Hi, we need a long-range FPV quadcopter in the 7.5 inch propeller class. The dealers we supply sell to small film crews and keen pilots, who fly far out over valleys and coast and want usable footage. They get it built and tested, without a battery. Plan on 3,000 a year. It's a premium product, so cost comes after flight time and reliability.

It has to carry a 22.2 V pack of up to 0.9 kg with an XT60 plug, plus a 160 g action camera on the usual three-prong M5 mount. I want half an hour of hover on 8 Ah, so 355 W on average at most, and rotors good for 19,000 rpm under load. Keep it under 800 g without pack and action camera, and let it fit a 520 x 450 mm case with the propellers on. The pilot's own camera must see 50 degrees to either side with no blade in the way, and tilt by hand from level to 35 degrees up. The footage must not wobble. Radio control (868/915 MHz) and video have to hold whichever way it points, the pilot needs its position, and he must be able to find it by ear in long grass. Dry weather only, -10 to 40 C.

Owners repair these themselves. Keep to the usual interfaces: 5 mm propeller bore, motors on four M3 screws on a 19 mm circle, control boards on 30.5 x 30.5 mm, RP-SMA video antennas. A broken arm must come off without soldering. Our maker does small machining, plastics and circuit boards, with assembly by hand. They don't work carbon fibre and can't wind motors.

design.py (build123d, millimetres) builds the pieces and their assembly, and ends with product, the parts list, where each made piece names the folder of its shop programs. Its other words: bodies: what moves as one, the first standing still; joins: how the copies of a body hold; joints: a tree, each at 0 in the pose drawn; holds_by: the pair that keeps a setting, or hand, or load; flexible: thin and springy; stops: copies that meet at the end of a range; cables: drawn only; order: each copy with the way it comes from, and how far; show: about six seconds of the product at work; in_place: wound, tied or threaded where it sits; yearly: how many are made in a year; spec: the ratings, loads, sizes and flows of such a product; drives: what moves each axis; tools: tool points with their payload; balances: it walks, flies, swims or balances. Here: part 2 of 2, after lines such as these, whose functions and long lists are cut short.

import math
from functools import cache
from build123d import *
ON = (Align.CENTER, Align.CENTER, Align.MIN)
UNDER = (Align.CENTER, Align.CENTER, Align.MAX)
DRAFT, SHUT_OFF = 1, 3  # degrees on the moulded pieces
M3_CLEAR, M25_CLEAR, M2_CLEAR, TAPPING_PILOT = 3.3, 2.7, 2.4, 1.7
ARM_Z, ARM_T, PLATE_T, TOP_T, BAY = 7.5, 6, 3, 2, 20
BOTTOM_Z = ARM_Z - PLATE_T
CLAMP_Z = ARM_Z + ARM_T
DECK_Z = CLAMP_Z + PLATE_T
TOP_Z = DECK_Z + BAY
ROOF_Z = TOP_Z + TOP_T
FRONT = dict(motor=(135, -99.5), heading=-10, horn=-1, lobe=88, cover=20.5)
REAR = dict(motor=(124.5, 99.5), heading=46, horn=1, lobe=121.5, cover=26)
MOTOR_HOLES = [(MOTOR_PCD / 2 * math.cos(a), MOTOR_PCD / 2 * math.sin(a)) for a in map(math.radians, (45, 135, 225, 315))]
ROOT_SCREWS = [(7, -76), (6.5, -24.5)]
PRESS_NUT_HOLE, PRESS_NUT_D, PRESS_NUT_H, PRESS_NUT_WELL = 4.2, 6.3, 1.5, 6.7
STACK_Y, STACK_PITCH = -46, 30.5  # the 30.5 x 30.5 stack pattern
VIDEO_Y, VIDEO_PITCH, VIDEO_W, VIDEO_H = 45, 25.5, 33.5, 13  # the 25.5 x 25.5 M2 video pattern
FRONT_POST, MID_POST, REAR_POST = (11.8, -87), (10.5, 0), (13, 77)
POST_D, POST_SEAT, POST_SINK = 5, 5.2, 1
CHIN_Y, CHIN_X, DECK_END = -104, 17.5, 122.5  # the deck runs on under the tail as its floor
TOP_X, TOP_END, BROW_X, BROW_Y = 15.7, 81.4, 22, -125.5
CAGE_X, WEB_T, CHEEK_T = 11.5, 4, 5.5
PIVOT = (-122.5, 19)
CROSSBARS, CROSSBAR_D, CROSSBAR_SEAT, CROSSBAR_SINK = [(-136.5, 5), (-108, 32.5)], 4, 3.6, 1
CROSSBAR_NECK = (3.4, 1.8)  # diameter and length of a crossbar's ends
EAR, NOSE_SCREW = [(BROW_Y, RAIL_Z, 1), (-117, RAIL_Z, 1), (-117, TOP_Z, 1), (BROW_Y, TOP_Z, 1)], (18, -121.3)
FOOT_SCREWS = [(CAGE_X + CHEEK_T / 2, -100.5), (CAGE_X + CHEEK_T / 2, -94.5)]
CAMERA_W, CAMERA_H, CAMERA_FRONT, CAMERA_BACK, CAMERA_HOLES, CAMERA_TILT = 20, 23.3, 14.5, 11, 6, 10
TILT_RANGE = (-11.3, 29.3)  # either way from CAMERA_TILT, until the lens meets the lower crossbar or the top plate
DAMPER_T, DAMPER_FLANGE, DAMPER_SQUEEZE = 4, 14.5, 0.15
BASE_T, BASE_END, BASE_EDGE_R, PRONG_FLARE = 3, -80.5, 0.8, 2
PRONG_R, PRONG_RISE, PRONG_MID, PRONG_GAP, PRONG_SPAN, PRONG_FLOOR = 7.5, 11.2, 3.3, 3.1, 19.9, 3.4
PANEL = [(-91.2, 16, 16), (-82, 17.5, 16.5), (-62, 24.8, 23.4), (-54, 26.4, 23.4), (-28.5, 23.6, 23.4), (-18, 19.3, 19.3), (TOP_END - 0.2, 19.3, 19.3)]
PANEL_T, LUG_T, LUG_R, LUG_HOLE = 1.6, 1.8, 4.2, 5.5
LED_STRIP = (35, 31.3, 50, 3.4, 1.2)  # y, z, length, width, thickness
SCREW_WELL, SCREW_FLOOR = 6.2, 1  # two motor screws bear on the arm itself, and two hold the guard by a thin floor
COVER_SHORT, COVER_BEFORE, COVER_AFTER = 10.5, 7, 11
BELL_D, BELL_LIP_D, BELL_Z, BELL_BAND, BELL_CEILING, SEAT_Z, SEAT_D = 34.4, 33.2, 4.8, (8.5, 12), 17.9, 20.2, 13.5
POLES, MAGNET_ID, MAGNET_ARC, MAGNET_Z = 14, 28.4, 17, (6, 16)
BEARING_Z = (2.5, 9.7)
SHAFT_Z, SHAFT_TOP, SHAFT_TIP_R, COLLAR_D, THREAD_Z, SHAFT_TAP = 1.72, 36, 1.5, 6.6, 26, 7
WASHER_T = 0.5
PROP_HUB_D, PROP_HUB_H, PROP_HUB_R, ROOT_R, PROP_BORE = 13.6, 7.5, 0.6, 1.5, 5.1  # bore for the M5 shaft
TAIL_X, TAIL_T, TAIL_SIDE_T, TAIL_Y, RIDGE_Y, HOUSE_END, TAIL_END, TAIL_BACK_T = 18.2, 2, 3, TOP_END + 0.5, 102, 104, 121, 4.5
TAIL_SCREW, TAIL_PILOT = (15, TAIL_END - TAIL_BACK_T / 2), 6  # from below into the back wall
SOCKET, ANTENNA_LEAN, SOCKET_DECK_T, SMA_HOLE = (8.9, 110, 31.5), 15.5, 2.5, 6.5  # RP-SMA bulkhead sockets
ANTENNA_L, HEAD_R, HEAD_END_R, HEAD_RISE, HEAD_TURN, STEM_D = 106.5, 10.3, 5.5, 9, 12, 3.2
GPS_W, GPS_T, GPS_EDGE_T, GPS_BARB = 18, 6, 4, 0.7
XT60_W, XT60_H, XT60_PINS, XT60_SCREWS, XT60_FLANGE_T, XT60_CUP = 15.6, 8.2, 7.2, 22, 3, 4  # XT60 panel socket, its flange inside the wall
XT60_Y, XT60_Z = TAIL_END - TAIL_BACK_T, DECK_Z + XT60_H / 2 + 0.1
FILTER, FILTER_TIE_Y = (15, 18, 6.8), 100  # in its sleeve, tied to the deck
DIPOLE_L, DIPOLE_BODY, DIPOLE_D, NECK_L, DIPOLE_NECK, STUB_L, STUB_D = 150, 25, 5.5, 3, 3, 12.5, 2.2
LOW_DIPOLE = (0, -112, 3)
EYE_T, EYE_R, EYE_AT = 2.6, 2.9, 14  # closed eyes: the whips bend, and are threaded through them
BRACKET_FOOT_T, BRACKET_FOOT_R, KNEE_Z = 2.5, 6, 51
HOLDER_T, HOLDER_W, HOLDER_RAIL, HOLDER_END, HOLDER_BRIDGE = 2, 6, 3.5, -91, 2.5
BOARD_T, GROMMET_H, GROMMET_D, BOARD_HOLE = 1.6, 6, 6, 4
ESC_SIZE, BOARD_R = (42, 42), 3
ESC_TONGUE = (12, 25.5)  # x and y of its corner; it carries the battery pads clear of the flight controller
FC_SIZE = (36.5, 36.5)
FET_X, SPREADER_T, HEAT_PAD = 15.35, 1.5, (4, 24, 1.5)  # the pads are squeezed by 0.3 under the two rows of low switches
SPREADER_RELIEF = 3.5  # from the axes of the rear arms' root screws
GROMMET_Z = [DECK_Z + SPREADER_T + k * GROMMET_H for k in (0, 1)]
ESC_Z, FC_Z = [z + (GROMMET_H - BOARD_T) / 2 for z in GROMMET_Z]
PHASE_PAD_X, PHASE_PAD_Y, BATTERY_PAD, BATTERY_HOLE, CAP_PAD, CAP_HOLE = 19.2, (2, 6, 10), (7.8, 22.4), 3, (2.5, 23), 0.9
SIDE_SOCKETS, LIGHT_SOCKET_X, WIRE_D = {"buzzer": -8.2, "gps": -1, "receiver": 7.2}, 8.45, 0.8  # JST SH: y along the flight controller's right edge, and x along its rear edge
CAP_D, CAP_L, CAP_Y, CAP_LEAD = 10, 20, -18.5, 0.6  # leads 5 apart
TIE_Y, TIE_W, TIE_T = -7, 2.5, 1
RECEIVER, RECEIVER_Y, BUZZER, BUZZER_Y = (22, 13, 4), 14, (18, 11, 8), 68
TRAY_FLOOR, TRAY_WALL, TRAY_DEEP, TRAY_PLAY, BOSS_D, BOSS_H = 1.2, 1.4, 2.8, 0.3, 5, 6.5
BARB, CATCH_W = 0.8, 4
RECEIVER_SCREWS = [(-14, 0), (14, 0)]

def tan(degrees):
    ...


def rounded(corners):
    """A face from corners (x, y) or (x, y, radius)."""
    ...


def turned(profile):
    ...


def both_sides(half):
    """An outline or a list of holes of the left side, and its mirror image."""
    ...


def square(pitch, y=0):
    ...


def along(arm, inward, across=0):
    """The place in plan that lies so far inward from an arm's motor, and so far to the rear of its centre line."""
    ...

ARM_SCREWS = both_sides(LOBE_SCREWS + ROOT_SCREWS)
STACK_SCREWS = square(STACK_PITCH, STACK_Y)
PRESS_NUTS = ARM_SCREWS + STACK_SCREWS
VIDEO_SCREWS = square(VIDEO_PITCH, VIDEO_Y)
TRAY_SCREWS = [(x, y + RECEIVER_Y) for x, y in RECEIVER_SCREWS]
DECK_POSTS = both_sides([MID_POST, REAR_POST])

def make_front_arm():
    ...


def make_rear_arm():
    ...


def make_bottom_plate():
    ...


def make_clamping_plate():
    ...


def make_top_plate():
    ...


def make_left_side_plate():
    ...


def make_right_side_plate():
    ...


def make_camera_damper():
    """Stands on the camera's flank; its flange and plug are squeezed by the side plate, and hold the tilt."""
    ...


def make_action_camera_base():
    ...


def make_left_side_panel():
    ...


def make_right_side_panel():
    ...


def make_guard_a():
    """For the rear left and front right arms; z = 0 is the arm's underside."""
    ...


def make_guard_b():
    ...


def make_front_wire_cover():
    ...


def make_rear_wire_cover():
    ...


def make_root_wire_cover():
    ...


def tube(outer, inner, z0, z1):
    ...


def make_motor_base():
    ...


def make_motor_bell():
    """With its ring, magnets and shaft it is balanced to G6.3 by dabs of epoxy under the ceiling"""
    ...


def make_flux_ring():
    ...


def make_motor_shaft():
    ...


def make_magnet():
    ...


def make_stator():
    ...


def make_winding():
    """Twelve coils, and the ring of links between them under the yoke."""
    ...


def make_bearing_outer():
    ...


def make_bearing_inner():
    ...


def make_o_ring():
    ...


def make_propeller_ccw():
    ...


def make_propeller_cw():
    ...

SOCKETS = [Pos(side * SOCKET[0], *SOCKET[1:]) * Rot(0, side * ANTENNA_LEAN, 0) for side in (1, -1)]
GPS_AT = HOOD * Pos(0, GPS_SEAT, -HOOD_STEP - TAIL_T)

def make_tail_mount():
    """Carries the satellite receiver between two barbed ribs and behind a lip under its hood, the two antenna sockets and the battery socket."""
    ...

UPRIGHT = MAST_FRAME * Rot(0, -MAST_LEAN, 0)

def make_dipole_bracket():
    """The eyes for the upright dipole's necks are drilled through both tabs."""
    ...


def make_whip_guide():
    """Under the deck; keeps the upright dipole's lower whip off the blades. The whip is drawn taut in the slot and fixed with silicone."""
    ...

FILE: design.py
def make_dipole_holder():
    """Under the nose; two deep webs end in eyes for the lower dipole's necks."""
    x, (_, y, z) = FOOT_SCREWS[0][0], LOW_DIPOLE
    low, rail, outer, ear = BOTTOM_Z - HOLDER_T, x - HOLDER_W / 2 - 0.2, x + HOLDER_W / 2, FOOT_SCREWS[1][1] - HOLDER_W / 2 - 0.2
    inner = rail - HOLDER_RAIL
    half = [(inner, HOLDER_END - HOLDER_BRIDGE, 1), (inner, CHIN_Y, 1), (EYE_AT - EYE_T / 2, y + DIPOLE_D / 2 + 0.5), (EYE_AT + EYE_T / 2, y + DIPOLE_D / 2 + 0.5),
            (outer, CHIN_Y, 1), (outer, ear, 1), (rail, ear, 1), (rail, HOLDER_END, 2)]
    web = [(y - EYE_R, z - EYE_R, EYE_R - 0.1), (y + 2, z - EYE_R, 4), (CHIN_Y - 0.1, low), (CHIN_Y - 0.1, z + EYE_R, 0.8), (y - EYE_R, z + EYE_R, EYE_R - 0.1)]
    with BuildPart() as holder:
        extrude(Plane.XY.offset(low) * rounded(both_sides(half)), HOLDER_T)
        for side in (1, -1):
            extrude(Plane.YZ.offset(side * EYE_AT) * rounded(web), EYE_T / 2, both=True)
        with Locations(Plane.YZ * Pos(y, z)):
            Hole(DIPOLE_NECK / 2)
        with Locations(*both_sides(FOOT_SCREWS[:1])):
            Hole(M3_CLEAR / 2)
    return holder.part


def catch_windows(reach, height):
    """The ways in a tray's floor through which the mould forms the undersides of its barbs."""
    top = TRAY_FLOOR + height
    section = [(reach - BARB - 1, 0), (reach + top * tan(DRAFT), 0), (reach, top), (reach - BARB - 0.3, top)]
    front = both_sides([(CATCH_W / 2 + top * tan(SHUT_OFF), 0), (CATCH_W / 2, top)])
    wedge = extrude(Plane.XZ * rounded(front), 2 * reach, both=True, mode=Mode.PRIVATE)
    return [wedge & extrude(Plane.YZ * rounded([(side * y, z) for y, z in section]), CATCH_W, both=True, mode=Mode.PRIVATE) for side in (1, -1)]


def tray(pocket, screws, reach, height):
    """A soft cup for a small unit, with a boss for each screw from below; two barbs at y = +-reach snap over the unit's top."""
    top, back = TRAY_FLOOR + height, reach + TRAY_WALL - 0.2
    catch = [(reach, 0), (back, 0), (back - (top + 1.6) * tan(DRAFT), top + 1.6), (reach + 0.2, top + 1.6), (reach - BARB, top + 0.4), (reach - BARB, top), (reach, top)]
    with BuildPart() as cup:
        extrude(Face(pocket.outer_wire().offset_2d(TRAY_WALL)), TRAY_FLOOR + TRAY_DEEP, dir=(0, 0, 1), taper=DRAFT)
        with Locations(*screws):
            Cone(BOSS_D / 2, BOSS_D / 2 - BOSS_H * tan(DRAFT), BOSS_H, align=ON)
            Hole(TAPPING_PILOT / 2)
        extrude(Plane.XY.offset(TRAY_FLOOR) * pocket, TRAY_DEEP, mode=Mode.SUBTRACT)
        for side in (1, -1):
            add(extrude(Plane.YZ * rounded([(side * y, z) for y, z in catch]), CATCH_W / 2, both=True, mode=Mode.PRIVATE))
        add(catch_windows(reach, height), mode=Mode.SUBTRACT)
    return cup.part


def make_receiver_mount():
    x, y = (RECEIVER[0] + TRAY_PLAY) / 2, (RECEIVER[1] + TRAY_PLAY) / 2
    return tray(rounded([(x, -y, 1), (x, y, 1), (-x, y, 1), (-x, -y, 1)]), RECEIVER_SCREWS, y, RECEIVER[2])


# ---------------------------------------------------------------- boards

def board_corners(size):
    return [(size[0] / 2, -size[1] / 2, BOARD_R), (size[0] / 2, size[1] / 2, BOARD_R)]


ESC_OUTLINE = both_sides([*board_corners(ESC_SIZE), (ESC_TONGUE[0], ESC_SIZE[1] / 2, 1), (*ESC_TONGUE, 2)])
FC_OUTLINE = both_sides(board_corners(FC_SIZE))


def stack_plate(outline, thickness, hole):
    with BuildPart() as plate:
        extrude(rounded(outline), thickness)
        with Locations(*square(STACK_PITCH)):
            Hole(hole / 2)
    return plate.part


def make_speed_controller():
    with BuildPart() as board:
        add(stack_plate(ESC_OUTLINE, BOARD_T, BOARD_HOLE))
        with Locations(*both_sides([BATTERY_PAD])):
            Hole(BATTERY_HOLE / 2)
        with Locations(*both_sides([CAP_PAD])):
            Hole(CAP_HOLE / 2)
    return board.part


def make_flight_controller():
    return stack_plate(FC_OUTLINE, BOARD_T, BOARD_HOLE)


def make_heat_spreader():
    """Lies on the deck under the speed controller, and takes the heat of its switches through two soft pads."""
    x, y = ROOT_SCREWS[1][0] + SPREADER_RELIEF, ROOT_SCREWS[1][1] - STACK_Y - SPREADER_RELIEF
    return stack_plate(both_sides([*board_corners(ESC_SIZE), (x, ESC_SIZE[1] / 2, 1), (x, y, 1)]), SPREADER_T, M3_CLEAR)


# ---------------------------------------------------------------- bought units

def screw(d, length, head_d, head_h, key, rim):
    """A socket screw whose head is domed above its rim."""
    with BuildPart() as part:
        with BuildSketch(Plane.XZ):
            with BuildLine():
                crown = (max(0.62 * key, head_d / 2 - 1.25 * (head_h - rim)), head_h)
                Polyline(crown, (0, head_h), (0, -length), (0.38 * d, -length), (d / 2, 0.12 * d - length), (d / 2, 0), (head_d / 2, 0), (head_d / 2, rim))
                SagittaArc((head_d / 2, rim), crown, -0.16 * (head_h - rim))
            make_face()
        revolve(axis=Axis.Z)
        with BuildSketch(Plane.XY.offset(head_h)):
            RegularPolygon(key / 2, 6, major_radius=False)
        extrude(amount=-0.62 * head_h, mode=Mode.SUBTRACT)
    return part.part


def button_screw(length):
    return screw(3, length, 5.7, 1.65, 2, 0.25)


def nut(d, flats, hexagon, height, flange=0):
    """A hexagon nut, with a collar for the nylon insert above the hexagon."""
    with BuildPart() as part:
        with BuildSketch():
            RegularPolygon(flats / 2, 6, major_radius=False)
        extrude(amount=hexagon)
        if height > hexagon:
            Cylinder(flats / 2 - 0.15, height, align=ON)
            fillet(part.edges().sort_by(Axis.Z)[-1], 0.15 * flats)
        if flange:
            add(turned([(0, 0), (flange / 2, 0), (flange / 2, 0.8), (flats / 2 - 0.5, 1.7), (0, 1.7)]))
        Hole(d / 2)
    return part.part


def make_press_nut():
    return turned([(1.5, -0.9), (PRESS_NUT_HOLE / 2, -0.9), (PRESS_NUT_HOLE / 2, 0), (PRESS_NUT_D / 2, 0), (PRESS_NUT_D / 2, PRESS_NUT_H), (1.5, PRESS_NUT_H)])


def make_crossbar():
    (neck, length), end = CROSSBAR_NECK, 2 * (CAGE_X + CROSSBAR_SINK)
    half = [(1, 0), (neck / 2, 0), (neck / 2, length), (CROSSBAR_D / 2, length)]
    return turned(half + [(r, end - z) for r, z in reversed(half)])


def make_grommet():
    a, b, r, waist = (GROMMET_H - BOARD_T) / 2, (GROMMET_H + BOARD_T) / 2, GROMMET_D / 2, BOARD_HOLE / 2
    return turned([(1.5, 0), (r, 0, 0.6), (r, a), (waist, a), (waist, b), (r, b), (r, GROMMET_H, 0.6), (1.5, GROMMET_H)])


def make_camera():
    """Looks along -y from its tilt axis."""
    with BuildPart() as camera:
        with BuildSketch(Plane.XZ.offset(-CAMERA_BACK)):
            RectangleRounded(CAMERA_W, CAMERA_W, 2)
        extrude(amount=CAMERA_BACK + 7)
        with BuildSketch(Plane.XZ.offset(2)):
            RectangleRounded(CAMERA_W, CAMERA_H, 2)
        extrude(amount=5)
        with BuildSketch(Plane.XZ.offset(7)):
            Circle(CAMERA_H / 2)
            Rectangle(CAMERA_W, CAMERA_H, mode=Mode.INTERSECT)
        extrude(amount=CAMERA_FRONT - 7)
        chamfer(camera.edges().group_by(Axis.Y)[0], 0.6)
        with Locations(Plane.XZ.offset(7)):
            with GridLocations(CAMERA_W - 3.6, CAMERA_H - 3.6, 2, 2):
                Cylinder(0.8, 0.6, align=UNDER, mode=Mode.SUBTRACT)
        with Locations(Plane.XZ.offset(CAMERA_FRONT)):
            Cone(8.2, 9, 0.8, align=UNDER, mode=Mode.SUBTRACT)
            Cylinder(7.3, 1.1, align=UNDER, mode=Mode.SUBTRACT)
            Cylinder(6.5, 2, align=UNDER, mode=Mode.SUBTRACT)
        for side in (1, -1):
            with Locations(Plane.YZ.offset(side * CAMERA_W / 2)):
                with GridLocations(CAMERA_HOLES, 0, 2, 1):
                    Cylinder(1, 6, mode=Mode.SUBTRACT)
    return camera.part


def make_lens():
    with BuildPart() as lens:
        with BuildSketch(Plane.XZ):
            with BuildLine():
                Polyline((0, 1.9), (0, 0), (6.5, 0), (6.5, 0.6), (5.5, 0.6), (5.5, 0.8), (4.4, 0.8), (4.4, 1))
                TangentArc((0, 1.9), (4.4, 1), tangent=(1, 0))
            make_face()
        revolve(axis=Axis.Z)
    return lens.part


def make_video_module():
    with BuildPart() as module:
        with BuildSketch():
            RectangleRounded(VIDEO_W, VIDEO_W, 2.5)
        extrude(amount=VIDEO_H)
        with Locations((0, 0, VIDEO_H)):
            with GridLocations(3, 0, 7, 1):
                Box(1.5, VIDEO_W - 8, 1.2, align=UNDER, mode=Mode.SUBTRACT)
        with Locations(*square(VIDEO_PITCH)):
            Cylinder(1, 4.5, align=ON, mode=Mode.SUBTRACT)
        with Locations(Plane.YZ.offset(VIDEO_W / 2) * Pos(0, 6.5)):
            Box(9, 3.2, 6, align=UNDER, mode=Mode.SUBTRACT)
    return module.part


def make_video_antenna():
    """RP-SMA plug, coaxial stem and a faceted cap; z = 0 is the face that the socket stands on."""
    ring = lambda r, z, count, start: [Vector(r, 0, ANTENNA_L + z).rotate(Axis.Z, start + k * 360 / count) for k in range(count)]
    belt, top, bottom = ring(HEAD_R, 0, 6, 0), ring(HEAD_END_R, HEAD_RISE, 3, 30), ring(HEAD_END_R, -HEAD_RISE, 6, 0)
    facets = [top, bottom, *[[belt[k - 1], belt[k], bottom[k], bottom[k - 1]] for k in range(6)]]
    for k in range(3):
        facets += [[belt[2 * k], belt[2 * k + 1], top[k]], [belt[2 * k - 1], belt[2 * k], top[k], top[k - 1]]]
    with BuildPart() as antenna:
        add(Solid(Shell([Face(Wire.make_polygon(f)) for f in facets])).fix())
        add(turned([(0, 9), (3, 9), (2.6, 12), (2, 20), (STEM_D / 2, 20.5), (STEM_D / 2, ANTENNA_L - HEAD_RISE - 1), (2.6, ANTENNA_L - HEAD_RISE - 1), (2.6, ANTENNA_L), (0, ANTENNA_L)]))
        with BuildSketch(Plane.XY.offset(2.5)):
            RegularPolygon(4, 6, major_radius=False, rotation=30)
        extrude(amount=7)
        Cylinder(6.35 / 2, 7, align=ON, mode=Mode.SUBTRACT)
    return antenna.part


def make_antenna_socket():
    with BuildPart() as socket:
        with Locations((0, 0, -SOCKET_DECK_T)):
            Cylinder(6.35 / 2, SOCKET_DECK_T + 7, align=ON)
            Cylinder(4, 1.2, align=UNDER)
            Box(5.5, 5.5, 5.5, align=UNDER)
    return socket.part


def make_dipole():
    """Along z, with the stub of its coaxial lead toward -x."""
    body, neck, end = DIPOLE_BODY / 2, DIPOLE_BODY / 2 + NECK_L, DIPOLE_L / 2
    half = [(DIPOLE_D / 2, 3), (2.1, body), (DIPOLE_NECK / 2, body), (DIPOLE_NECK / 2, neck), (0.65, neck + 0.5), (0.65, end - 11.5), (1.8, end - 11), (1.8, end, 1.5), (0, end)]
    with BuildPart() as dipole:
        add(turned(half + [(c[0], -c[1], *c[2:]) for c in reversed(half)]))
        with Locations(Plane.YZ):
            Cylinder(STUB_D / 2, STUB_L, align=UNDER)
    return dipole.part


def make_battery_socket():
    """XT60: the flange has two brass nuts and bears on y = 0, the shroud opens toward +y."""
    w, h, mouth = XT60_W / 2, XT60_H / 2, TAIL_BACK_T + 9
    shroud = rounded([(-w, -h), (w - 2.5, -h), (w, -1.5), (w, 1.5), (w - 2.5, h), (-w, h)])
    with BuildPart() as socket:
        with BuildSketch(Plane.XZ):
            RectangleRounded(XT60_SCREWS + 6, XT60_H, 3)
            with GridLocations(XT60_SCREWS, 0, 2, 1):
                Circle(1.25, mode=Mode.SUBTRACT)
        extrude(amount=XT60_FLANGE_T)
        extrude(Plane.XZ * shroud, -mouth)
        extrude(Plane.XZ.offset(-mouth) * Face(shroud.outer_wire().offset_2d(-0.9)), 7.5, dir=(0, -1, 0), mode=Mode.SUBTRACT)
        with Locations(Plane.XZ.offset(1 - mouth)):
            with GridLocations(XT60_PINS, 0, 2, 1):
                Cylinder(1.75, mouth - 1 + XT60_FLANGE_T + XT60_CUP, align=ON)
    return socket.part


def make_spark_filter():
    """A board in a shrunk sleeve that also covers the socket's solder cups; y = 0 is against the flange."""
    width, length, height = FILTER
    with BuildPart() as unit:
        with BuildSketch(Plane.XZ):
            with Locations((0, height / 2)):
                RectangleRounded(width, height, 1.5)
        extrude(amount=length)
        with Locations(Plane.XZ * Pos(0, XT60_Z - DECK_Z)):
            with GridLocations(XT60_PINS, 0, 2, 1):
                Cylinder(1.78, XT60_CUP, align=ON, mode=Mode.SUBTRACT)
    return unit.part


def slab(length, width, height, corner=1):
    with BuildPart() as part:
        with BuildSketch():
            RectangleRounded(length, width, corner)
        extrude(amount=height)
    return part.part


def make_satellite_receiver():
    with BuildPart() as unit:
        Box(GPS_W, GPS_W, GPS_EDGE_T, align=UNDER)
        Box(GPS_W - 4, GPS_W - 4, GPS_T, align=UNDER)
    return unit.part


def make_buzzer():
    """Has its own cell; its button faces the rear vent of the left side panel."""
    with BuildPart() as buzzer:
        add(slab(*BUZZER))
        with Locations((-BUZZER[0] / 4, 0, BUZZER[2])):
            Cylinder(1, 1.5, align=UNDER, mode=Mode.SUBTRACT)
        with Locations(Plane.YZ.offset(BUZZER[0] / 2) * Pos(-1.5, BUZZER[2] / 2)):
            Cylinder(1, 0.5, align=UNDER, mode=Mode.SUBTRACT)
    return buzzer.part


def make_capacitor():
    """Lies along +y; its two leads reach forward, and down into the speed controller's holes."""
    reach, drop = CAP_Y - STACK_Y - CAP_PAD[1], ESC_Z + BOARD_T + CAP_LEAD - DECK_Z - CAP_D / 2
    with BuildPart() as capacitor:
        with Locations(Plane.XZ):
            Cylinder(CAP_D / 2, CAP_L, align=UNDER)
        fillet(capacitor.edges().filter_by(GeomType.CIRCLE), 0.8)
        for x in (CAP_PAD[0], -CAP_PAD[0]):
            with BuildLine() as wire:
                FilletPolyline((x, 0, drop), (x, -reach, drop), (x, -reach, drop - BOARD_T - 0.8), radius=0.6)
            with BuildSketch(Plane.XZ):
                with Locations((x, drop)):
                    Circle(CAP_LEAD / 2)
            sweep(path=wire.line)
    return capacitor.part


def make_cable_tie(width, height, corner):
    """Round a unit on the deck and through the clamping plate, with its head underneath; z = 0 is the plate's underside."""
    loop = lambda t: rounded(both_sides([(width / 2 + t, -t, t), (width / 2 + t, PLATE_T + height + t, corner + t - 0.01)]))
    with BuildPart() as tie:
        extrude(Plane.XZ * loop(TIE_T), TIE_W / 2, both=True)
        Box(4.5, 4.5, 3.5, align=UNDER)
        extrude(Plane.XZ * loop(0), TIE_W, both=True, mode=Mode.SUBTRACT)
    return tie.part


# ---------------------------------------------------------------- places

FLIP = Rot(180, 0, 0)
ROTORS = [("front left", FRONT, 1), ("front right", FRONT, -1), ("rear right", REAR, -1), ("rear left", REAR, 1)]


def arm_frame(arm, side, z, inward=0):
    """On an arm's centre line, with x pointing outward."""
    x, y = along(arm, inward)
    return Pos(side * x, y, z) * Rot(0, 0, arm["heading"] if side > 0 else 180 - arm["heading"])


def flat_arm(arm, side):
    """The right arms are the left ones turned over."""
    return arm_frame(arm, 1, ARM_Z) if side > 0 else arm_frame(arm, -1, CLAMP_Z) * FLIP


def from_below(places, z):
    return [Pos(x, y, z) * FLIP for x, y in places]


def from_above(places, z):
    return [Pos(x, y, z) for x, y in places]


def outward(side, x, y, z):
    return Pos(side * x, y, z) * Rot(0, side * 90, 0)


MOTORS = [arm_frame(arm, side, CLAMP_Z) for _, arm, side in ROTORS]
HUBS = [Pos(m.position) * Pos(0, 0, SEAT_Z) * Rot(0, 0, -90) for m in MOTORS]
CAMERA = Pos(0, *PIVOT) * Rot(-CAMERA_TILT, 0, 0)
ACROSS = Pos(*LOW_DIPOLE) * Rot(0, 0, -90) * Rot(90, 0, 0)
FILTER_END = XT60_Y - XT60_FLANGE_T
MOTOR_SCREWS = [m * Pos(x, y, -ARM_T - SCREW_FLOOR * ((k + n + 1) % 2)) * FLIP for k, m in enumerate(MOTORS) for n, (x, y) in enumerate(MOTOR_HOLES)]

if __name__ == "__main__":
    front_arm, rear_arm, guard_a, guard_b = make_front_arm(), make_rear_arm(), make_guard_a(), make_guard_b()
    front_cover, rear_cover, root_cover = make_front_wire_cover(), make_rear_wire_cover(), make_root_wire_cover()
    base, bell, flux_ring, shaft = make_motor_base(), make_motor_bell(), make_flux_ring(), make_motor_shaft()
    stator, winding, magnet, o_ring = make_stator(), make_winding(), make_magnet(), make_o_ring()
    outer_ring, inner_ring, washer = make_bearing_outer(), make_bearing_inner(), tube(7, 3.2, 0, WASHER_T)
    ccw, cw, prop_nut, stack_nut, socket_nut = make_propeller_ccw(), make_propeller_cw(), nut(5, 8, 4.4, 6.3, 9.6), nut(3, 5.5, 2.4, 4), nut(6.35, 8, 2, 2)
    m3x6, m3x8, m3x10, m3x12, m3x30 = (button_screw(length) for length in (6, 8, 10, 12, 30))
    wide_screw, m2x6, m2x8 = screw(3, 8, 7, 1.2, 2, 0.4), screw(2, 6, 3.8, 2, 1.5, 1.8), screw(2, 8, 4, 1.6, 1.5, 0.7)
    tapping, m25x8, heat_pad = screw(2.2, 8, 4.2, 1.8, 1.5, 0.9), screw(2.5, 8, 4.7, 1.4, 1.5, 0.2), slab(*HEAT_PAD, 0.5)
    post, long_post, crossbar = tube(POST_D, 3, 0, BAY), tube(POST_D, 3, 0, TOP_Z - ARM_Z + POST_SINK), make_crossbar()
    press_nut, grommet, damper, dipole = make_press_nut(), make_grommet(), make_camera_damper(), make_dipole()
    antenna, antenna_socket, led_strip = make_video_antenna(), make_antenna_socket(), slab(LED_STRIP[3], LED_STRIP[2], LED_STRIP[4], 0.5)
    assembly = Compound(children=[
        Pos(0, 0, BOTTOM_Z) * make_bottom_plate(),  # Bottom plate-1
        Pos(0, 0, CLAMP_Z) * make_clamping_plate(),  # Clamping plate-1
        Pos(0, 0, TOP_Z) * make_top_plate(),  # Top plate-1
        *[flat_arm(FRONT, side) * front_arm for side in (1, -1)],  # Front arm
        *[flat_arm(REAR, side) * rear_arm for side in (1, -1)],  # Rear arm
        *[at * press_nut for at in from_above(PRESS_NUTS, DECK_Z - PRESS_NUT_H)],  # Press nut
        *[at * m3x12 for at in from_below(ARM_SCREWS, BOTTOM_Z)],  # Arm screw, thread lock
        *[at * m3x30 for at in from_below(STACK_SCREWS, BOTTOM_Z)],  # Stack screw
        *[at * post for at in from_above(DECK_POSTS, DECK_Z)],  # Standoff
        *[at * long_post for at in from_above(both_sides([FRONT_POST]), ARM_Z - POST_SINK)],  # Front standoff
        *[at * m3x8 for at in from_below(DECK_POSTS, CLAMP_Z) + from_below(both_sides([FRONT_POST]), BOTTOM_Z)],  # Standoff screw, thread lock
        *[MOTORS[k] * Pos(0, 0, -ARM_T) * guard_a for k in (1, 3)],  # Arm guard A
        *[MOTORS[k] * Pos(0, 0, -ARM_T) * guard_b for k in (0, 2)],  # Arm guard B
        *[arm_frame(FRONT, side, CLAMP_Z, FRONT["cover"]) * front_cover for side in (1, -1)],  # Front wire cover
        *[arm_frame(REAR, side, CLAMP_Z, REAR["cover"]) * rear_cover for side in (1, -1)],  # Rear wire cover
        *[arm_frame(arm, side, DECK_Z, arm["lobe"] + COVER_AFTER) * root_cover for _, arm, side in ROTORS],  # Root wire cover
        *[m * base for m in MOTORS],  # Motor base
        *[m * stator for m in MOTORS],  # Stator
        *[m * winding for m in MOTORS],  # Winding
        *[m * Pos(0, 0, z) * outer_ring for m in MOTORS for z in BEARING_Z],  # Bearing outer ring
        *[m * Pos(0, 0, z) * inner_ring for m in MOTORS for z in BEARING_Z],  # Bearing inner ring
        *[m * bell for m in MOTORS],  # Motor bell
        *[m * flux_ring for m in MOTORS],  # Flux ring
        *[m * Rot(0, 0, k * 360 / POLES) * magnet for m in MOTORS for k in range(0, POLES, 2)],  # Magnet N
        *[m * Rot(0, 0, k * 360 / POLES) * magnet for m in MOTORS for k in range(1, POLES, 2)],  # Magnet S
        *[m * shaft for m in MOTORS],  # Motor shaft
        *[m * Pos(0, 0, (SHAFT_Z + BEARING_Z[0]) / 2) * o_ring for m in MOTORS],  # Shaft O-ring
        *[m * Pos(0, 0, SHAFT_Z - WASHER_T) * washer for m in MOTORS],  # Shaft washer
        *[m * Pos(0, 0, SHAFT_Z - WASHER_T) * FLIP * m3x6 for m in MOTORS],  # Shaft screw, thread lock
        *[at * m3x10 for at in MOTOR_SCREWS],  # Motor screw, thread lock
        *[HUBS[k] * ccw for k in (0, 2)],  # Propeller CCW
        *[HUBS[k] * cw for k in (1, 3)],  # Propeller CW
        *[hub * Pos(0, 0, PROP_HUB_H) * prop_nut for hub in HUBS],  # Propeller lock nut
        Pos(0, STACK_Y, DECK_Z) * make_heat_spreader(),  # Heat spreader-1
        *[Pos(x, STACK_Y, DECK_Z + SPREADER_T) * heat_pad for x in (FET_X, -FET_X)],  # Thermal pad
        *[at * grommet for z in GROMMET_Z for at in from_above(STACK_SCREWS, z)],  # Grommet
        Pos(0, STACK_Y, ESC_Z) * make_speed_controller(),  # Speed controller-1
        Pos(0, STACK_Y, FC_Z) * make_flight_controller(),  # Flight controller-1
        *[at * stack_nut for at in from_above(STACK_SCREWS, GROMMET_Z[1] + GROMMET_H)],  # Stack lock nut
        Pos(0, CAP_Y, DECK_Z + CAP_D / 2) * make_capacitor(),  # Capacitor-1
        Pos(0, TIE_Y, CLAMP_Z) * make_cable_tie(CAP_D, CAP_D, CAP_D / 2),  # Cable tie-1
        Pos(0, VIDEO_Y, DECK_Z) * make_video_module(),  # Video module-1
        Pos(0, 0, CLAMP_Z - TOP_T) * make_whip_guide(),  # Whip guide-1
        *[at * m2x6 for at in from_below(VIDEO_SCREWS[2:], CLAMP_Z)],  # Video module screw
        *[at * m2x8 for at in from_below(VIDEO_SCREWS[:2], CLAMP_Z - TOP_T)],  # Whip guide screw
        Pos(0, RECEIVER_Y, DECK_Z) * make_receiver_mount(),  # Receiver mount-1
        Pos(0, RECEIVER_Y, DECK_Z + TRAY_FLOOR) * slab(*RECEIVER),  # Radio receiver-1
        Pos(0, BUZZER_Y, DECK_Z) * make_buzzer(),  # Buzzer-1
        *[at * tapping for at in from_below(TRAY_SCREWS, CLAMP_Z)],  # Holder screw
        Pos(0, 0, 0) * make_left_side_plate(),  # Left side plate-1
        Pos(0, 0, 0) * make_right_side_plate(),  # Right side plate-1
        *[outward(1, -CAGE_X - CROSSBAR_SINK, *at) * crossbar for at in CROSSBARS],  # Crossbar
        *[outward(side, CAGE_X + CHEEK_T, *at) * m2x8 for side in (1, -1) for at in CROSSBARS],  # Crossbar screw
        CAMERA * make_camera(),  # Camera-1
        CAMERA * Pos(0, 2 - CAMERA_FRONT, 0) * Rot(90, 0, 0) * make_lens(),  # Camera lens-1
        *[CAMERA * outward(side, CAMERA_W / 2, 0, 0) * damper for side in (1, -1)],  # Camera damper
        *[CAMERA * outward(side, CAMERA_W / 2 + DAMPER_T, k * CAMERA_HOLES / 2, 0) * m2x6 for side in (1, -1) for k in (1, -1)],  # Camera screw
        Pos(0, 0, 0) * make_dipole_holder(),  # Dipole holder-1
        *[at * m3x10 for at in from_below(both_sides(FOOT_SCREWS[:1]), BOTTOM_Z - HOLDER_T)],  # Nose screw, thread lock
        *[at * m3x8 for at in from_below(both_sides(FOOT_SCREWS[1:]), BOTTOM_Z)],  # Side plate screw, thread lock
        *[at * dipole for at in (ACROSS, UPRIGHT)],  # Receiver dipole
        Pos(0, 0, 0) * make_tail_mount(),  # Tail mount-1
        *[at * tapping for at in from_below(both_sides([TAIL_SCREW]), CLAMP_Z)],  # Tail screw
        GPS_AT * make_satellite_receiver(),  # Satellite receiver-1
        *[at * antenna_socket for at in SOCKETS],  # Antenna socket
        *[at * Rot(0, 0, 30) * socket_nut for at in SOCKETS],  # Antenna socket nut
        *[at * Rot(0, 0, turn) * antenna for at, turn in zip(SOCKETS, (-HEAD_TURN, HEAD_TURN))],  # Video antenna
        Pos(0, XT60_Y, XT60_Z) * make_battery_socket(),  # Battery socket-1
        *[Pos(x, TAIL_END, XT60_Z) * Rot(-90, 0, 0) * m25x8 for x in (XT60_SCREWS / 2, -XT60_SCREWS / 2)],  # Battery socket screw
        Pos(0, FILTER_END, DECK_Z) * make_spark_filter(),  # Anti-spark filter-1

        Pos(0, FILTER_TIE_Y, CLAMP_Z) * make_cable_tie(FILTER[0], FILTER[2], 1.5),  # Filter tie-1
        Pos(0, 0, 0) * make_left_side_panel(),  # Left side panel-1
        Pos(0, 0, 0) * make_right_side_panel(),  # Right side panel-1
        *[outward(side, PANEL[-1][1] - PANEL_T - LED_STRIP[4], *LED_STRIP[:2]) * led_strip for side in (1, -1)],  # LED strip
        Pos(0, 0, ROOF_Z) * make_action_camera_base(),  # Action camera base-1
        Pos(0, 0, 0) * make_dipole_bracket(),  # Dipole bracket-1
        *[at * m3x10 for at in from_above(both_sides([FRONT_POST, NOSE_SCREW]), ROOF_Z + BASE_T) + from_above([REAR_POST], ROOF_Z + BRACKET_FOOT_T)],  # Mount screw
        *[at * wide_screw for at in from_above([at for at in DECK_POSTS if at != REAR_POST], ROOF_Z)],  # Top plate screw
    ])


# ---------------------------------------------------------------- wiring

def lead(diameter, finish, *points, last="frame"):
    """A cable through points (x, y, z); a point may give its own heading as three more numbers."""
    places, through = [Vector(*p[:3]) for p in points], []
    for k, p in enumerate(points):
        legs = [(places[i + 1] - places[i]).normalized() for i in (k - 1, k) if 0 <= i < len(points) - 1]
        heading = Vector(*p[3:]) if len(p) > 3 else sum(legs, Vector())
        through.append([last if k == len(points) - 1 else "frame", list(places[k]), list(heading.normalized())])
    return {"d": diameter, "finish": finish, "through": through}


def spot(frame, *point):
    return tuple((frame * Pos(*point)).position)


def motor_lead(arm, side, k):
    """One of three 18 AWG leads: from the winding, along the arm, over the plates' lobe and into the bay."""
    across, tip, inward = (k - 1) * 2.05, arm["lobe"], tuple(-Vector(1, 0, 0).rotate(Axis.Z, arm["heading"]))
    run = [(9, 16.9), (17, 15.2), (arm["cover"] + 4, 14.7), (tip - COVER_BEFORE - 3, 14.9), (tip + 1.5, 17.8), (tip + COVER_AFTER + 2, 17.8)]
    points = [(*along(arm, s, across), z, *(inward if n > 1 else ())) for n, (s, z) in enumerate(run)]
    pad_z = ESC_Z + BOARD_T + 1
    if arm is FRONT:
        points += [(*along(arm, tip + COVER_AFTER + COVER_SHORT, across), 17.8, *inward), (16.8 + 1.3 * k, -72.4 - 0.3 * k, 23.4 - 1.3 * k), (20.2, -62, 27.8 - 1.9 * k),
                   (PHASE_PAD_X, STACK_Y - PHASE_PAD_Y[k], pad_z)]
    else:
        points += [(*along(arm, tip + COVER_AFTER + COVER_SHORT + 3, across), 17.8, *inward), (16.4 - 0.9 * k, -15.5 + 1.2 * k, 19.6 + 0.8 * k), (17.6 - 0.6 * k, -23, 23 + 1.6 * k),
                   (20.2, -30.5, 23.3 + 1.9 * k), (PHASE_PAD_X, STACK_Y + PHASE_PAD_Y[2 - k], pad_z)]
    return lead(2, "black silicone", *[(side * p[0], *p[1:3], *((side * p[3], *p[4:]) if p[3:] else ())) for p in points])


def battery_lead(side, finish):
    """12 AWG: over the edges of the video module and under the strap, then down into the speed controller's tongue."""
    x, y = BATTERY_PAD
    over = DECK_Z + VIDEO_H + BATTERY_LEAD_D / 2 + 0.1
    run = [(3.6, FILTER_END - FILTER[1], XT60_Z - 0.5, 0, -1, 0), (4.6, 80, 26), (9, 64, over), (11.5, 50, over, 0, -1, 0), (11.5, 34, over, 0, -1, 0), (8, 16, 30.6), (5.4, 0, 29.4, 0, -1, 0),
           (6.8, -13, 28), (x, STACK_Y + y, ESC_TOP + 1, 0, -1, -1)]
    return lead(BATTERY_LEAD_D, finish, *[(side * p[0], *p[1:]) for p in run])


def harness(colours, *points):
    """Wires side by side between two plugs of 1 mm pitch."""
    return [lead(WIRE_D, f"{colour} silicone", *[(p[0] + k - (len(colours) - 1) / 2, *p[1:]) for p in points]) for k, colour in enumerate(colours)]


def loom(plug, colours, *points):
    """A bundle of wires from a plug on the flight controller, given by its x and y and the way in which it faces."""
    x, y, ax, ay = plug
    pins = [k - (len(colours) - 1) / 2 for k in range(len(colours))]
    bundle = [(dx * WIRE_D, dz * WIRE_D) for dx in (0.5, -0.5) for dz in (-0.5, 0.5)]
    return [lead(WIRE_D, f"{colour} silicone", (x - pin * ay, y + pin * ax, PLUG_Z, ax, ay, 0), *[(p[0] + dx, p[1], p[2] + dz, *p[3:]) for p in points])
            for colour, pin, (dx, dz) in zip(colours, pins, bundle)]


FC_TOP, FC_FRONT, FC_BACK = FC_Z + BOARD_T, STACK_Y - FC_SIZE[1] / 2, STACK_Y + FC_SIZE[1] / 2
ESC_TOP, ESC_FRONT, PLUG_Z, BATTERY_LEAD_D = ESC_Z + BOARD_T, STACK_Y - ESC_SIZE[1] / 2, FC_TOP + 1.5, 4.5
RECEIVER_TOP, VIDEO_FRONT, LED_FRONT = DECK_Z + TRAY_FLOOR + RECEIVER[2], VIDEO_Y - VIDEO_W / 2, LED_STRIP[0] - LED_STRIP[2] / 2
PLUGS = {name: (1 - FC_SIZE[0] / 2, STACK_Y + y, -1, 0) for name, y in SIDE_SOCKETS.items()} | {side: (side * LIGHT_SOCKET_X, FC_BACK - 1, 0, 1) for side in (1, -1)}
SERIAL, LIGHTS = ["black", "red", "white", "yellow"], ["red", "black", "green"]

# Rails. Battery: 22.2 V (25.2 V full), 60 A lasting, from the XT60 socket through the anti-spark filter and two 12 AWG leads to the speed controller and its capacitor.
#   This rail has no fuse; the firmware reads the shunts and holds bursts to 120 A.
#   Each motor: three 18 AWG leads from its own bridge on the speed controller, which also brakes it and finds the rotor's position.
#   A bridge bears 20 A lasting and the 46 A peak for seconds; with four at 20 A the switches lose 9 W. The heat spreader and the air through the vents cool the board.
#   Flight controller: battery voltage behind a 2 A fuse on two contacts a pole, four throttle signals, current and telemetry through the ten-way harness.
#   9 V, 2 A, from the flight controller: the video module, on two contacts a pole of the six-way harness; it feeds the camera by the coaxial cable, and the antennas by two pigtails.
#   5 V, 2.5 A, from the flight controller: radio receiver (and from it both dipoles), satellite receiver, buzzer and both LED strips, each by its own plug of 1 A.
#   There is no stop button: a switch on the pilot's radio disarms the drives, and pulling the XT60 cuts them off.
CABLES = [
    *[motor_lead(arm, side, k) for _, arm, side in ROTORS for k in range(3)],
    battery_lead(1, "red silicone"),
    battery_lead(-1, "black silicone"),
    *harness(["red", "red", "black", "black", "yellow", "green", *["white"] * 4], (0, ESC_FRONT + 1, ESC_TOP + 1.5, 0, -1, 0), (0, ESC_FRONT - 1, ESC_TOP + 1.5, 0, -1, 0),
             (0, ESC_FRONT - 4, FC_Z + 0.1, 0, 0, 1), (0, ESC_FRONT - 1, PLUG_Z, 0, 1, 0), (0, FC_FRONT + 1, PLUG_Z, 0, 1, 0)),
    *harness(["grey", "white", "black", "black", "red", "red"], (0, FC_BACK - 1, PLUG_Z, 0, 1, 0), (0, 0, 28.2, 0, 1, 0), (0, VIDEO_FRONT, 24.5, 0, 1, 0)),
    lead(2, "black plastic", (1, VIDEO_FRONT, 27.5, 0, -1, 0), (1, 0, 31), (1, -22, 32, 0, -1, 0), (1, -70, 32, 0, -1, 0), (1.5, -88, 24), (0.5, -100, 17),
         (*spot(CAMERA, 0, CAMERA_BACK, 0), 0, -1, tan(CAMERA_TILT)), last="camera"),
    *[lead(1.2, "black plastic", (side * 7.5, VIDEO_Y + VIDEO_W / 2, 26, 0, 1, 0), (side * 7.9, 76, 25.4), (side * 8, 95, 25.4), (*spot(at, 0, -2.75, -6.3), 0, 1, 0)) for side, at in zip((1, -1), SOCKETS)],
    *loom(PLUGS["receiver"], SERIAL, (-20.4, -33.5, 29.2, 0, 1, 0), (-19, -26.5, 29), (-12.6, -16, 26), (-7.2, -2, 24), (-6, RECEIVER_Y - 4, RECEIVER_TOP + 1)),
    *loom(PLUGS["gps"], SERIAL, (-20.6, -41.5, 30.8, 0, 1, 0), (-19.6, -28, 31.2), (-13, -17, 32.6), (-6.6, -2, 32.8), (-10.6, 9, 32.8), (-15.1, 22, 31), (-15.1, 34, 30.6, 0, 1, 0),
          (-14.7, 56, 30.6, 0, 1, 0), (-11.5, 67, 33.4), (-6, 76, 32.6), (*spot(GPS_AT, -4, -9, -3), 0, 1, 0.3)),
    *loom(PLUGS["buzzer"], ["red", "black", "white"], (-20.5, -49, 31.6, 0, 1, 0), (-20, -30, 32.7), (-12, -19, 34), (-5, -2, 33.6), (-9.2, 8, 34), (-14.9, 20, 32.6), (-14.9, 34, 32.3, 0, 1, 0),
          (-15.5, 56, 32.3, 0, 1, 0), (-14, 66, 27.5), (-4.5, BUZZER_Y, DECK_Z + BUZZER[2] + 1.5)),
    *[wire for side in (1, -1) for wire in loom(PLUGS[side], LIGHTS, (side * 11.5, -18, 30), (side * 15.4, -6, 30.6), (side * 16.3, LED_FRONT, LED_STRIP[1], 0, 1, 0))],
    lead(1.1, "black plastic", (0, LOW_DIPOLE[1] + STUB_L, LOW_DIPOLE[2], 0, 1, 0), (-0.5, -95, 7, 0, 0, 1), (-2, -90, 22), (-2, -72, 31.8, 0, 1, 0), (-2, -22, 31.8, 0, 1, 0), (-1.6, 0, 31), (-4, 10, 26),
         (-4.2, RECEIVER_Y + 3, RECEIVER_TOP + 0.5)),
    lead(1.1, "black plastic", (*spot(UPRIGHT, -STUB_L, 0, 0), -1, -1, 0), (11.3, 78.5, 67), (14.6, 71, 58), (16.8, 67, 45), (16.7, 62, 37.4), (16.4, 58, 33.8), (15.3, 53, 31), (15.1, 46, 30.4, 0, -1, 0),
         (15.1, 30, 30.4, 0, -1, 0), (12, 20, 25.6), (7, RECEIVER_Y, RECEIVER_TOP + 0.5)),
]


# ---------------------------------------------------------------- product

def copies(name, *numbers):
    return [f"{name}-{n}" for n in numbers]


def every(name, count, first=1):
    return copies(name, *range(first, first + count))


def put(names, way, travel):
    return {"put": [names] if isinstance(names, str) else names, "from": list(way), "travel": travel}


def made(folder, material, finish, **more):
    return {"folder": folder, "material": material, "finish": finish, **more}


def bought(name, material, finish, grams, *threads):
    return {"bought": name, "material": material, "finish": finish, "grams": grams, **({"threads": list(threads)} if threads else {})}


def thread(male, d, pitch, start, end):
    return {"male": male, "d": d, "pitch": pitch, "from": list(start), "to": list(end)}


def standard(name):
    return {"bought": name, "finish": "blackened steel"}


UP, DOWN, LEFT, RIGHT, AHEAD, BEHIND = (0, 0, 1), (0, 0, -1), (1, 0, 0), (-1, 0, 0), (0, -1, 0), (0, 1, 0)
PROPELLERS = ["Propeller CCW-1", "Propeller CW-1", "Propeller CCW-2", "Propeller CW-2"]
CARBON = "phenolic laminate"
TITANIUM = "titanium grade 5"
CARBON_BLACK, SOFT_BLACK, RED, GUNMETAL = "#2b2b2d plastic", "#333335 plastic", "#e8101f plastic", "#424245 anodised"


def magnets(k):
    return [name for pole in "NS" for name in every(f"Magnet {pole}", POLES // 2, POLES // 2 * k + 1)]


def rotor(k):
    n = k + 1
    return [f"Motor bell-{n}", f"Flux ring-{n}", f"Motor shaft-{n}", *magnets(k), *every("Bearing inner ring", 2, 2 * k + 1),
            f"Shaft O-ring-{n}", f"Shaft washer-{n}", f"Shaft screw, thread lock-{n}", PROPELLERS[k], f"Propeller lock nut-{n}"]


def motor_joins(k):
    n = k + 1
    return [[f"Stator-{n}", f"Motor base-{n}", "glue"], [f"Flux ring-{n}", f"Motor bell-{n}", "glue"], [f"Motor shaft-{n}", f"Motor bell-{n}", "press"],
            *[[magnet, f"Flux ring-{n}", "glue"] for magnet in magnets(k)],
            *[[ring, f"Motor base-{n}", "glue"] for ring in every("Bearing outer ring", 2, 2 * k + 1)]]


def motor_steps(k):
    n, bearing = k + 1, lambda i: [f"Bearing outer ring-{i}", f"Bearing inner ring-{i}"]
    bell = [{"put": [f"Motor bell-{n}"]}, put(f"Motor shaft-{n}", DOWN, 25), put(f"Flux ring-{n}", DOWN, 15), put(magnets(k), DOWN, 15)]
    motor = [{"put": [f"Motor base-{n}"]}, put(bearing(2 * k + 1), DOWN, 10), put(bearing(2 * k + 2), UP, 8), put([f"Stator-{n}", f"Winding-{n}"], UP, 14),
             put(f"@bell {n}", UP, 16), put(f"Shaft O-ring-{n}", DOWN, 5), put(f"Shaft washer-{n}", DOWN, 5), put(f"Shaft screw, thread lock-{n}", DOWN, 9)]
    return [{"group": f"bell {n}", "steps": bell}, {"group": f"motor {n}", "steps": motor}]


def socket_way(k, way):
    return Vector(0, 0, way).rotate(Axis.Y, (ANTENNA_LEAN, -ANTENNA_LEAN)[k])


def spin(turns, **more):
    """The four rotors at their given angles; each turns the way that its blades bite."""
    return {"move": {**{f"{name} rotor": 360 * t * (1, -1)[k % 2] for k, ((name, _, _), t) in enumerate(zip(ROTORS, turns))}, **more}, "steady": True}


CABLE_TIE = bought("cable tie 2.5 x 100, cut to length", "PA6", "black plastic", 0.2)
CAMERA_UNIT = "digital FPV camera, 1/1.3 inch sensor, 155 degrees, 25.55 x 20 x 23.3"
STATOR_UNIT = "wound stator for brushless outrunner motor 2809, 1250 KV, 12 slots"

product = {
    "name": "7.5 inch long-range FPV quadcopter",
    "yearly": 3000,
    "pieces": {
        "Bottom plate": made("bottom_plate", CARBON, CARBON_BLACK),
        "Clamping plate": made("clamping_plate", CARBON, CARBON_BLACK),
        "Top plate": made("top_plate", CARBON, CARBON_BLACK),
        "Front arm": made("front_arm", CARBON, CARBON_BLACK),
        "Rear arm": made("rear_arm", CARBON, CARBON_BLACK),
        "Left side plate": made("left_side_plate", "aluminium 7075-T6", GUNMETAL),
        "Right side plate": made("right_side_plate", "aluminium 7075-T6", GUNMETAL),
        "Camera damper": made("camera_damper", "silicone", "dark grey rubber"),
        "Action camera base": made("action_camera_base", "TPU", "#414143 plastic"),
        "Left side panel": made("left_side_panel", "PC", "#3c3c3f plastic"),
        "Right side panel": made("right_side_panel", "PC", "#3c3c3f plastic"),
        "Arm guard A": made("arm_guard_a", "TPU", RED),
        "Arm guard B": made("arm_guard_b", "TPU", RED),
        "Front wire cover": made("front_wire_cover", "PC", "#454547 plastic"),
        "Rear wire cover": made("rear_wire_cover", "PC", "#454547 plastic"),
        "Root wire cover": made("root_wire_cover", "PC", "#454547 plastic"),
        "Motor base": made("motor_base", "aluminium 7075-T6", GUNMETAL),
        "Motor bell": made("motor_bell", "aluminium 7075-T6", GUNMETAL),
        "Flux ring": made("flux_ring", "mild steel S235", "zinc steel"),
        "Motor shaft": made("motor_shaft", TITANIUM, "titanium"),
        "Propeller CCW": made("propeller_ccw", "PC", "#78787a plastic"),
        "Propeller CW": made("propeller_cw", "PC", "#78787a plastic"),
        "Tail mount": made("tail_mount", "TPU", SOFT_BLACK),
        "Dipole bracket": made("dipole_bracket", "TPU", RED),
        "Dipole holder": made("dipole_holder", "TPU", SOFT_BLACK),
        "Receiver mount": made("receiver_mount", "TPU", SOFT_BLACK),
        "Whip guide": made("whip_guide", CARBON, CARBON_BLACK),
        "Speed controller": made("speed_controller", "FR4", "black plastic"),
        "Flight controller": made("flight_controller", "FR4", "black plastic"),
        "Heat spreader": made("heat_spreader", "aluminium 5052-H32", "black anodised"),
        "Thermal pad": bought("self-adhesive thermal pad 24 x 4 x 1.5, 5 W/mK", "silicone", "light grey rubber", 0.4),
        "Stator": bought(STATOR_UNIT, "silicon steel", "dark grey paint", 17.3),
        "Winding": bought(STATOR_UNIT, "enamelled copper", "copper", 13),
        "Magnet N": bought("arc magnet N52H, 10 x 4.3 x 0.7, north pole inside", "NdFeB", "nickel", 0.22),
        "Magnet S": bought("arc magnet N52H, 10 x 4.3 x 0.7, south pole inside", "NdFeB", "nickel", 0.22),
        "Bearing outer ring": {"bought": "BEARING 685", "finish": "steel"},
        "Bearing inner ring": {"bought": "BEARING 685", "finish": "steel"},
        "Shaft O-ring": {"bought": "ORING 5x1", "material": "rubber NBR"},
        "Shaft washer": {"bought": "ISO7089 M3"},
        # All machine screws take medium thread lock, whether their names say so or not.
        "Shaft screw, thread lock": standard("ISO7380 M3x6"),
        "Motor screw, thread lock": standard("ISO7380 M3x10"),
        "Nose screw, thread lock": standard("ISO7380 M3x10"),
        "Side plate screw, thread lock": standard("ISO7380 M3x8"),
        "Arm screw, thread lock": standard("ISO7380 M3x12"),
        "Stack screw": standard("ISO7380 M3x30"),
        "Standoff screw, thread lock": standard("ISO7380 M3x8"),
        "Mount screw": {"bought": "ISO7380 M3x10", "finish": "steel"},
        "Top plate screw": bought("wide-head socket screw M3 x 8, head 7 x 1.2", "steel", "steel", 0.7, thread(True, 3, 0.5, (0, 0, 0), (0, 0, -8))),
        "Crossbar screw": standard("ISO7045 M2x8"),
        "Camera screw": standard("ISO4762 M2x6"),
        "Video module screw": standard("ISO4762 M2x6"),
        "Whip guide screw": standard("ISO7045 M2x8"),
        "Holder screw": standard("TAPPING 2.2x8"),
        "Tail screw": standard("TAPPING 2.2x8"),
        "Battery socket screw": standard("ISO7380 M2.5x8"),
        "Press nut": standard("CLINCH M3"),
        "Stack lock nut": standard("ISO10511 M3"),
        "Propeller lock nut": bought("flanged nylon-insert lock nut M5", "steel", "#58585a paint", 1.6, thread(False, 5, 0.8, (0, 0, 0), (0, 0, 6.3))),
        "Standoff": bought("round aluminium standoff M3 x 20, tapped through, 5 across", "aluminium", "black anodised", 0.8, thread(False, 3, 0.5, (0, 0, 0), (0, 0, BAY))),
        "Front standoff": bought("round aluminium standoff M3 x 30, tapped through, 5 across", "aluminium", "black anodised", 1.2, thread(False, 3, 0.5, (0, 0, 0), (0, 0, 30))),
        "Crossbar": bought("round aluminium standoff M2 x 25, tapped through, 4 across, stepped ends", "aluminium", GUNMETAL, 0.7, thread(False, 2, 0.4, (0, 0, 0), (0, 0, 25))),
        "Grommet": bought("silicone damping grommet M3, for a 4 mm hole in a 1.6 board", "silicone", "blue rubber", 0.15),
        "Capacitor": bought("low-ESR electrolytic capacitor 680 uF 35 V, 10 x 20", "aluminium", "black plastic", 2.6),
        "Cable tie": CABLE_TIE,
        "Filter tie": CABLE_TIE,
        "Camera": bought(CAMERA_UNIT, "aluminium", "#2e2e30 paint", 14, *[thread(False, 2, 0.4, (s * CAMERA_W / 2, y, 0), (s * (CAMERA_W / 2 - 3), y, 0)) for s in (1, -1) for y in (CAMERA_HOLES / 2, -CAMERA_HOLES / 2)]),
        "Camera lens": bought(CAMERA_UNIT, "glass", "#17171c plastic", 1),
        "Video module": bought("digital video transmitter module 7.4 to 26.4 V, 33.5 x 33.5 x 13", "aluminium", "dark grey anodised", 17, *[thread(False, 2, 0.4, (x, y, 0), (x, y, 4.5)) for x, y in square(VIDEO_PITCH)]),
        "Video antenna": bought("5.8 GHz LHCP antenna, 110 long, RP-SMA plug", "ABS", "#303032 plastic", 9, thread(False, 6.35, 0.706, (0, 0, 2.5), (0, 0, 7))),
        "Antenna socket": bought("RP-SMA bulkhead socket 1/4-36, right angle, on a pigtail", "brass", "brass", 3.5, thread(True, 6.35, 0.706, (0, 0, -1), (0, 0, 7))),
        "Antenna socket nut": bought("RP-SMA panel nut 1/4-36", "brass", "brass", 0.4, thread(False, 6.35, 0.706, (0, 0, 0), (0, 0, 2))),
        "Receiver dipole": bought("868/915 MHz sleeved T dipole antenna, 150 long, with whips of stranded wire", "PVC", "#262628 plastic", 4) | {"flexible": True},
        "Radio receiver": bought("868/915 MHz two-channel diversity radio receiver, 5 V", "FR4", "black plastic", 2.5),
        "Satellite receiver": bought("multi-constellation satellite receiver with patch antenna, 5 V, 18 x 18 x 6", "ceramic", "#b8a58a plastic", 5.5),
        "Buzzer": bought("self-powered buzzer 5 V with lithium cell and button, 18 x 11 x 8, on foam tape", "PBT", "black plastic", 3),
        "LED strip": bought("LED strip 5 V 0.5 W, 50 x 3.4", "FR4", "white plastic", 0.6),
        "Battery socket": bought("XT60 panel connector, male, 60 A, with two M2.5 brass nuts in its flange", "PA6", "#e0b010 plastic", 6,
                                 *[thread(False, 2.5, 0.45, (x, 0, 0), (x, -XT60_FLANGE_T, 0)) for x in (XT60_SCREWS / 2, -XT60_SCREWS / 2)]),
        "Anti-spark filter": bought("anti-spark filter module for XT60, 6S, in a shrunk sleeve", "FR4", "black plastic", 5),
    },
    "bodies": {
        "frame": ["Bottom plate-1"],
        **{f"{name} rotor": rotor(k) for k, (name, _, _) in enumerate(ROTORS)},
        "camera": ["Camera-1", "Camera lens-1", *every("Camera damper", 2), *every("Camera screw", 4)],
    },
    "joins": [
        *[join for k in range(4) for join in motor_joins(k)],
        *[[name, "Clamping plate-1", "press"] for name in every("Press nut", 12)],
        *[[f"{arm} wire cover-{n}", f"{arm} arm-{n}", "glue"] for arm in ("Front", "Rear") for n in (1, 2)],
        *[[name, "Clamping plate-1", "glue"] for name in every("Root wire cover", 4)],
        ["LED strip-1", "Left side panel-1", "glue"],
        ["LED strip-2", "Right side panel-1", "glue"],
        *[[name, "Heat spreader-1", "glue"] for name in every("Thermal pad", 2)],
        ["Capacitor-1", "Speed controller-1", "solder"],
        ["Cable tie-1", "Capacitor-1", "tie"],
        ["Anti-spark filter-1", "Battery socket-1", "solder"],
        ["Filter tie-1", "Anti-spark filter-1", "tie"],
        ["Satellite receiver-1", "Tail mount-1", "snap"],
        ["Radio receiver-1", "Receiver mount-1", "snap"],
        ["Buzzer-1", "Clamping plate-1", "glue"],
    ],
    "joints": [
        *[{"name": f"{name} rotor", "type": "hinge", "on": "frame", "moves": f"{name} rotor", "at": spot(m, 0, 0, BEARING_Z[1]), "axis": UP} for (name, _, _), m in zip(ROTORS, MOTORS)],
        {"name": "camera tilt", "type": "hinge", "on": "frame", "moves": "camera", "at": (0, *PIVOT), "axis": RIGHT, "range": TILT_RANGE, "holds_by": ["Camera damper-1", "Left side plate-1"]},
    ],
    "stops": [{"joint": "camera tilt", "at": at, "between": ["Camera-1", stop]} for at, stop in zip(TILT_RANGE, ("Crossbar-1", "Top plate-1"))],
    # 0.0076 N m/A: 20 A lasting, 46 A at the peak; about 19,000 rpm under the propeller's load, 27,750 without
    "drives": [{"joint": f"{name} rotor", "by": [f"Stator-{k + 1}", f"Flux ring-{k + 1}"], "rated": 0.15, "peak": 0.35, "speed": 114000} for k, (name, _, _) in enumerate(ROTORS)],
    # The loads that it carries: the flight pack, which its owner straps to the top plate, and an action camera.
    "tools": [{"on": "Top plate-1", "at": (0, 0, ROOF_Z), "payload_kg": 0.9}, {"on": "Action camera base-1", "at": (0, BROW_Y + PRONG_R, ROOF_Z + PRONG_RISE), "payload_kg": 0.16}],
    "balances": True,  # it flies
    "cables": CABLES,
    "order": [
        {"put": ["Bottom plate-1"]},
        *[put(name, UP, 10) for name in every("Front arm", 2) + every("Rear arm", 2)],
        {"group": "deck", "steps": [{"put": ["Clamping plate-1"]}, put(every("Press nut", 12), UP, 5), put(every("Standoff", 4), UP, 5), put(every("Standoff screw, thread lock", 4), DOWN, 10)]},
        put("@deck", UP, 10),
        put(every("Arm screw, thread lock", 8), DOWN, 16),
        put(every("Stack screw", 4), DOWN, 32),
        put(every("Front standoff", 2), UP, 12),
        put(every("Standoff screw, thread lock", 2, 5), DOWN, 10),
        put(every("Arm guard A", 2) + every("Arm guard B", 2), DOWN, 8),
        *[step for k in range(4) for step in motor_steps(k)],
        *[put(f"@motor {n}", UP, 8) for n in (1, 2, 3, 4)],
        put(every("Motor screw, thread lock", 16), DOWN, 16),
        put("Heat spreader-1", UP, 20),
        put(every("Thermal pad", 2), UP, 5),
        {"group": "speed controller", "steps": [{"put": ["Speed controller-1"]}, put(every("Grommet", 4), UP, 8)]},
        put("@speed controller", UP, 18),
        put("Capacitor-1", UP, 22),
        {"put": ["Cable tie-1"], "in_place": "tied"},
        put(every("Front wire cover", 2) + every("Rear wire cover", 2) + every("Root wire cover", 4), UP, 8),
        {"group": "flight controller", "steps": [{"put": ["Flight controller-1"]}, put(every("Grommet", 4, 5), UP, 8)]},
        put("@flight controller", UP, 12),
        put(every("Stack lock nut", 4), UP, 6),
        {"group": "camera", "steps": [{"put": ["Camera-1", "Camera lens-1"]}, put("Camera damper-1", LEFT, 5), put("Camera damper-2", RIGHT, 5),
                                      put(every("Camera screw", 2), LEFT, 8), put(every("Camera screw", 2, 3), RIGHT, 8)]},
        {"group": "nose", "steps": [{"put": ["Left side plate-1"]}, put(every("Crossbar", 2), RIGHT, 5), put(every("Crossbar screw", 2), LEFT, 10), put("@camera", RIGHT, 32),
                                    put("Right side plate-1", RIGHT, 8), put(every("Crossbar screw", 2, 3), RIGHT, 10)]},
        put("@nose", AHEAD, 20),
        put(every("Side plate screw, thread lock", 2), DOWN, 12),
        put("Dipole holder-1", DOWN, 8),
        put(every("Nose screw, thread lock", 2), DOWN, 14),
        {"put": ["Receiver dipole-1"], "in_place": "threaded"},
        put(["Video module-1", "Receiver mount-1"], UP, 22),
        put("Whip guide-1", DOWN, 8),
        put(every("Video module screw", 2) + every("Whip guide screw", 2) + every("Holder screw", 2), DOWN, 10),
        put(["Radio receiver-1", "Buzzer-1"], UP, 20),
        {"group": "battery inlet", "steps": [{"put": ["Battery socket-1"]}, put("Anti-spark filter-1", AHEAD, 6)]},
        put("@battery inlet", UP, 10),
        {"put": ["Filter tie-1"], "in_place": "tied"},
        {"group": "tail", "steps": [{"put": ["Tail mount-1"]}, put("Satellite receiver-1", DOWN, 28), *[put(f"Antenna socket-{k + 1}", socket_way(k, -1), 25) for k in (0, 1)],
                                    *[put(f"Antenna socket nut-{k + 1}", socket_way(k, 1), 16) for k in (0, 1)]]},
        {"group": "left panel", "steps": [{"put": ["Left side panel-1"]}, put("LED strip-1", RIGHT, 12)]},
        {"group": "right panel", "steps": [{"put": ["Right side panel-1"]}, put("LED strip-2", LEFT, 12)]},
        put("@tail", UP, 22),
        put(every("Tail screw", 2), DOWN, 10),
        put(every("Battery socket screw", 2), BEHIND, 10),
        put("@left panel", UP, 22),
        put("@right panel", UP, 22),
        put("Top plate-1", UP, 12),
        put(["Action camera base-1", "Dipole bracket-1"], UP, 10),
        put(every("Mount screw", 5) + every("Top plate screw", 3), UP, 10),
        {"put": ["Receiver dipole-2"], "in_place": "threaded"},
        *[put(f"Video antenna-{k + 1}", socket_way(k, 1), 8) for k in (0, 1)],
        put(PROPELLERS, UP, 18),
        put(every("Propeller lock nut", 4), UP, 10),
    ],
    "show": [
        {"move": {"camera tilt": 20}, "seconds": 1},
        {**spin((2, 2, 2, 2)), "seconds": 1.5},
        {**spin((7, 7, 7, 7)), "seconds": 1.5},
        {**spin((11, 11, 13, 13), **{"camera tilt": 0}), "seconds": 2},
    ],
    "spec": {"grams": 727, "volts": 22.2, "watts": 355, "run_hours": 0.5, "use": "outdoor", "celsius": [-10, 40], "rpm": 19000},
}
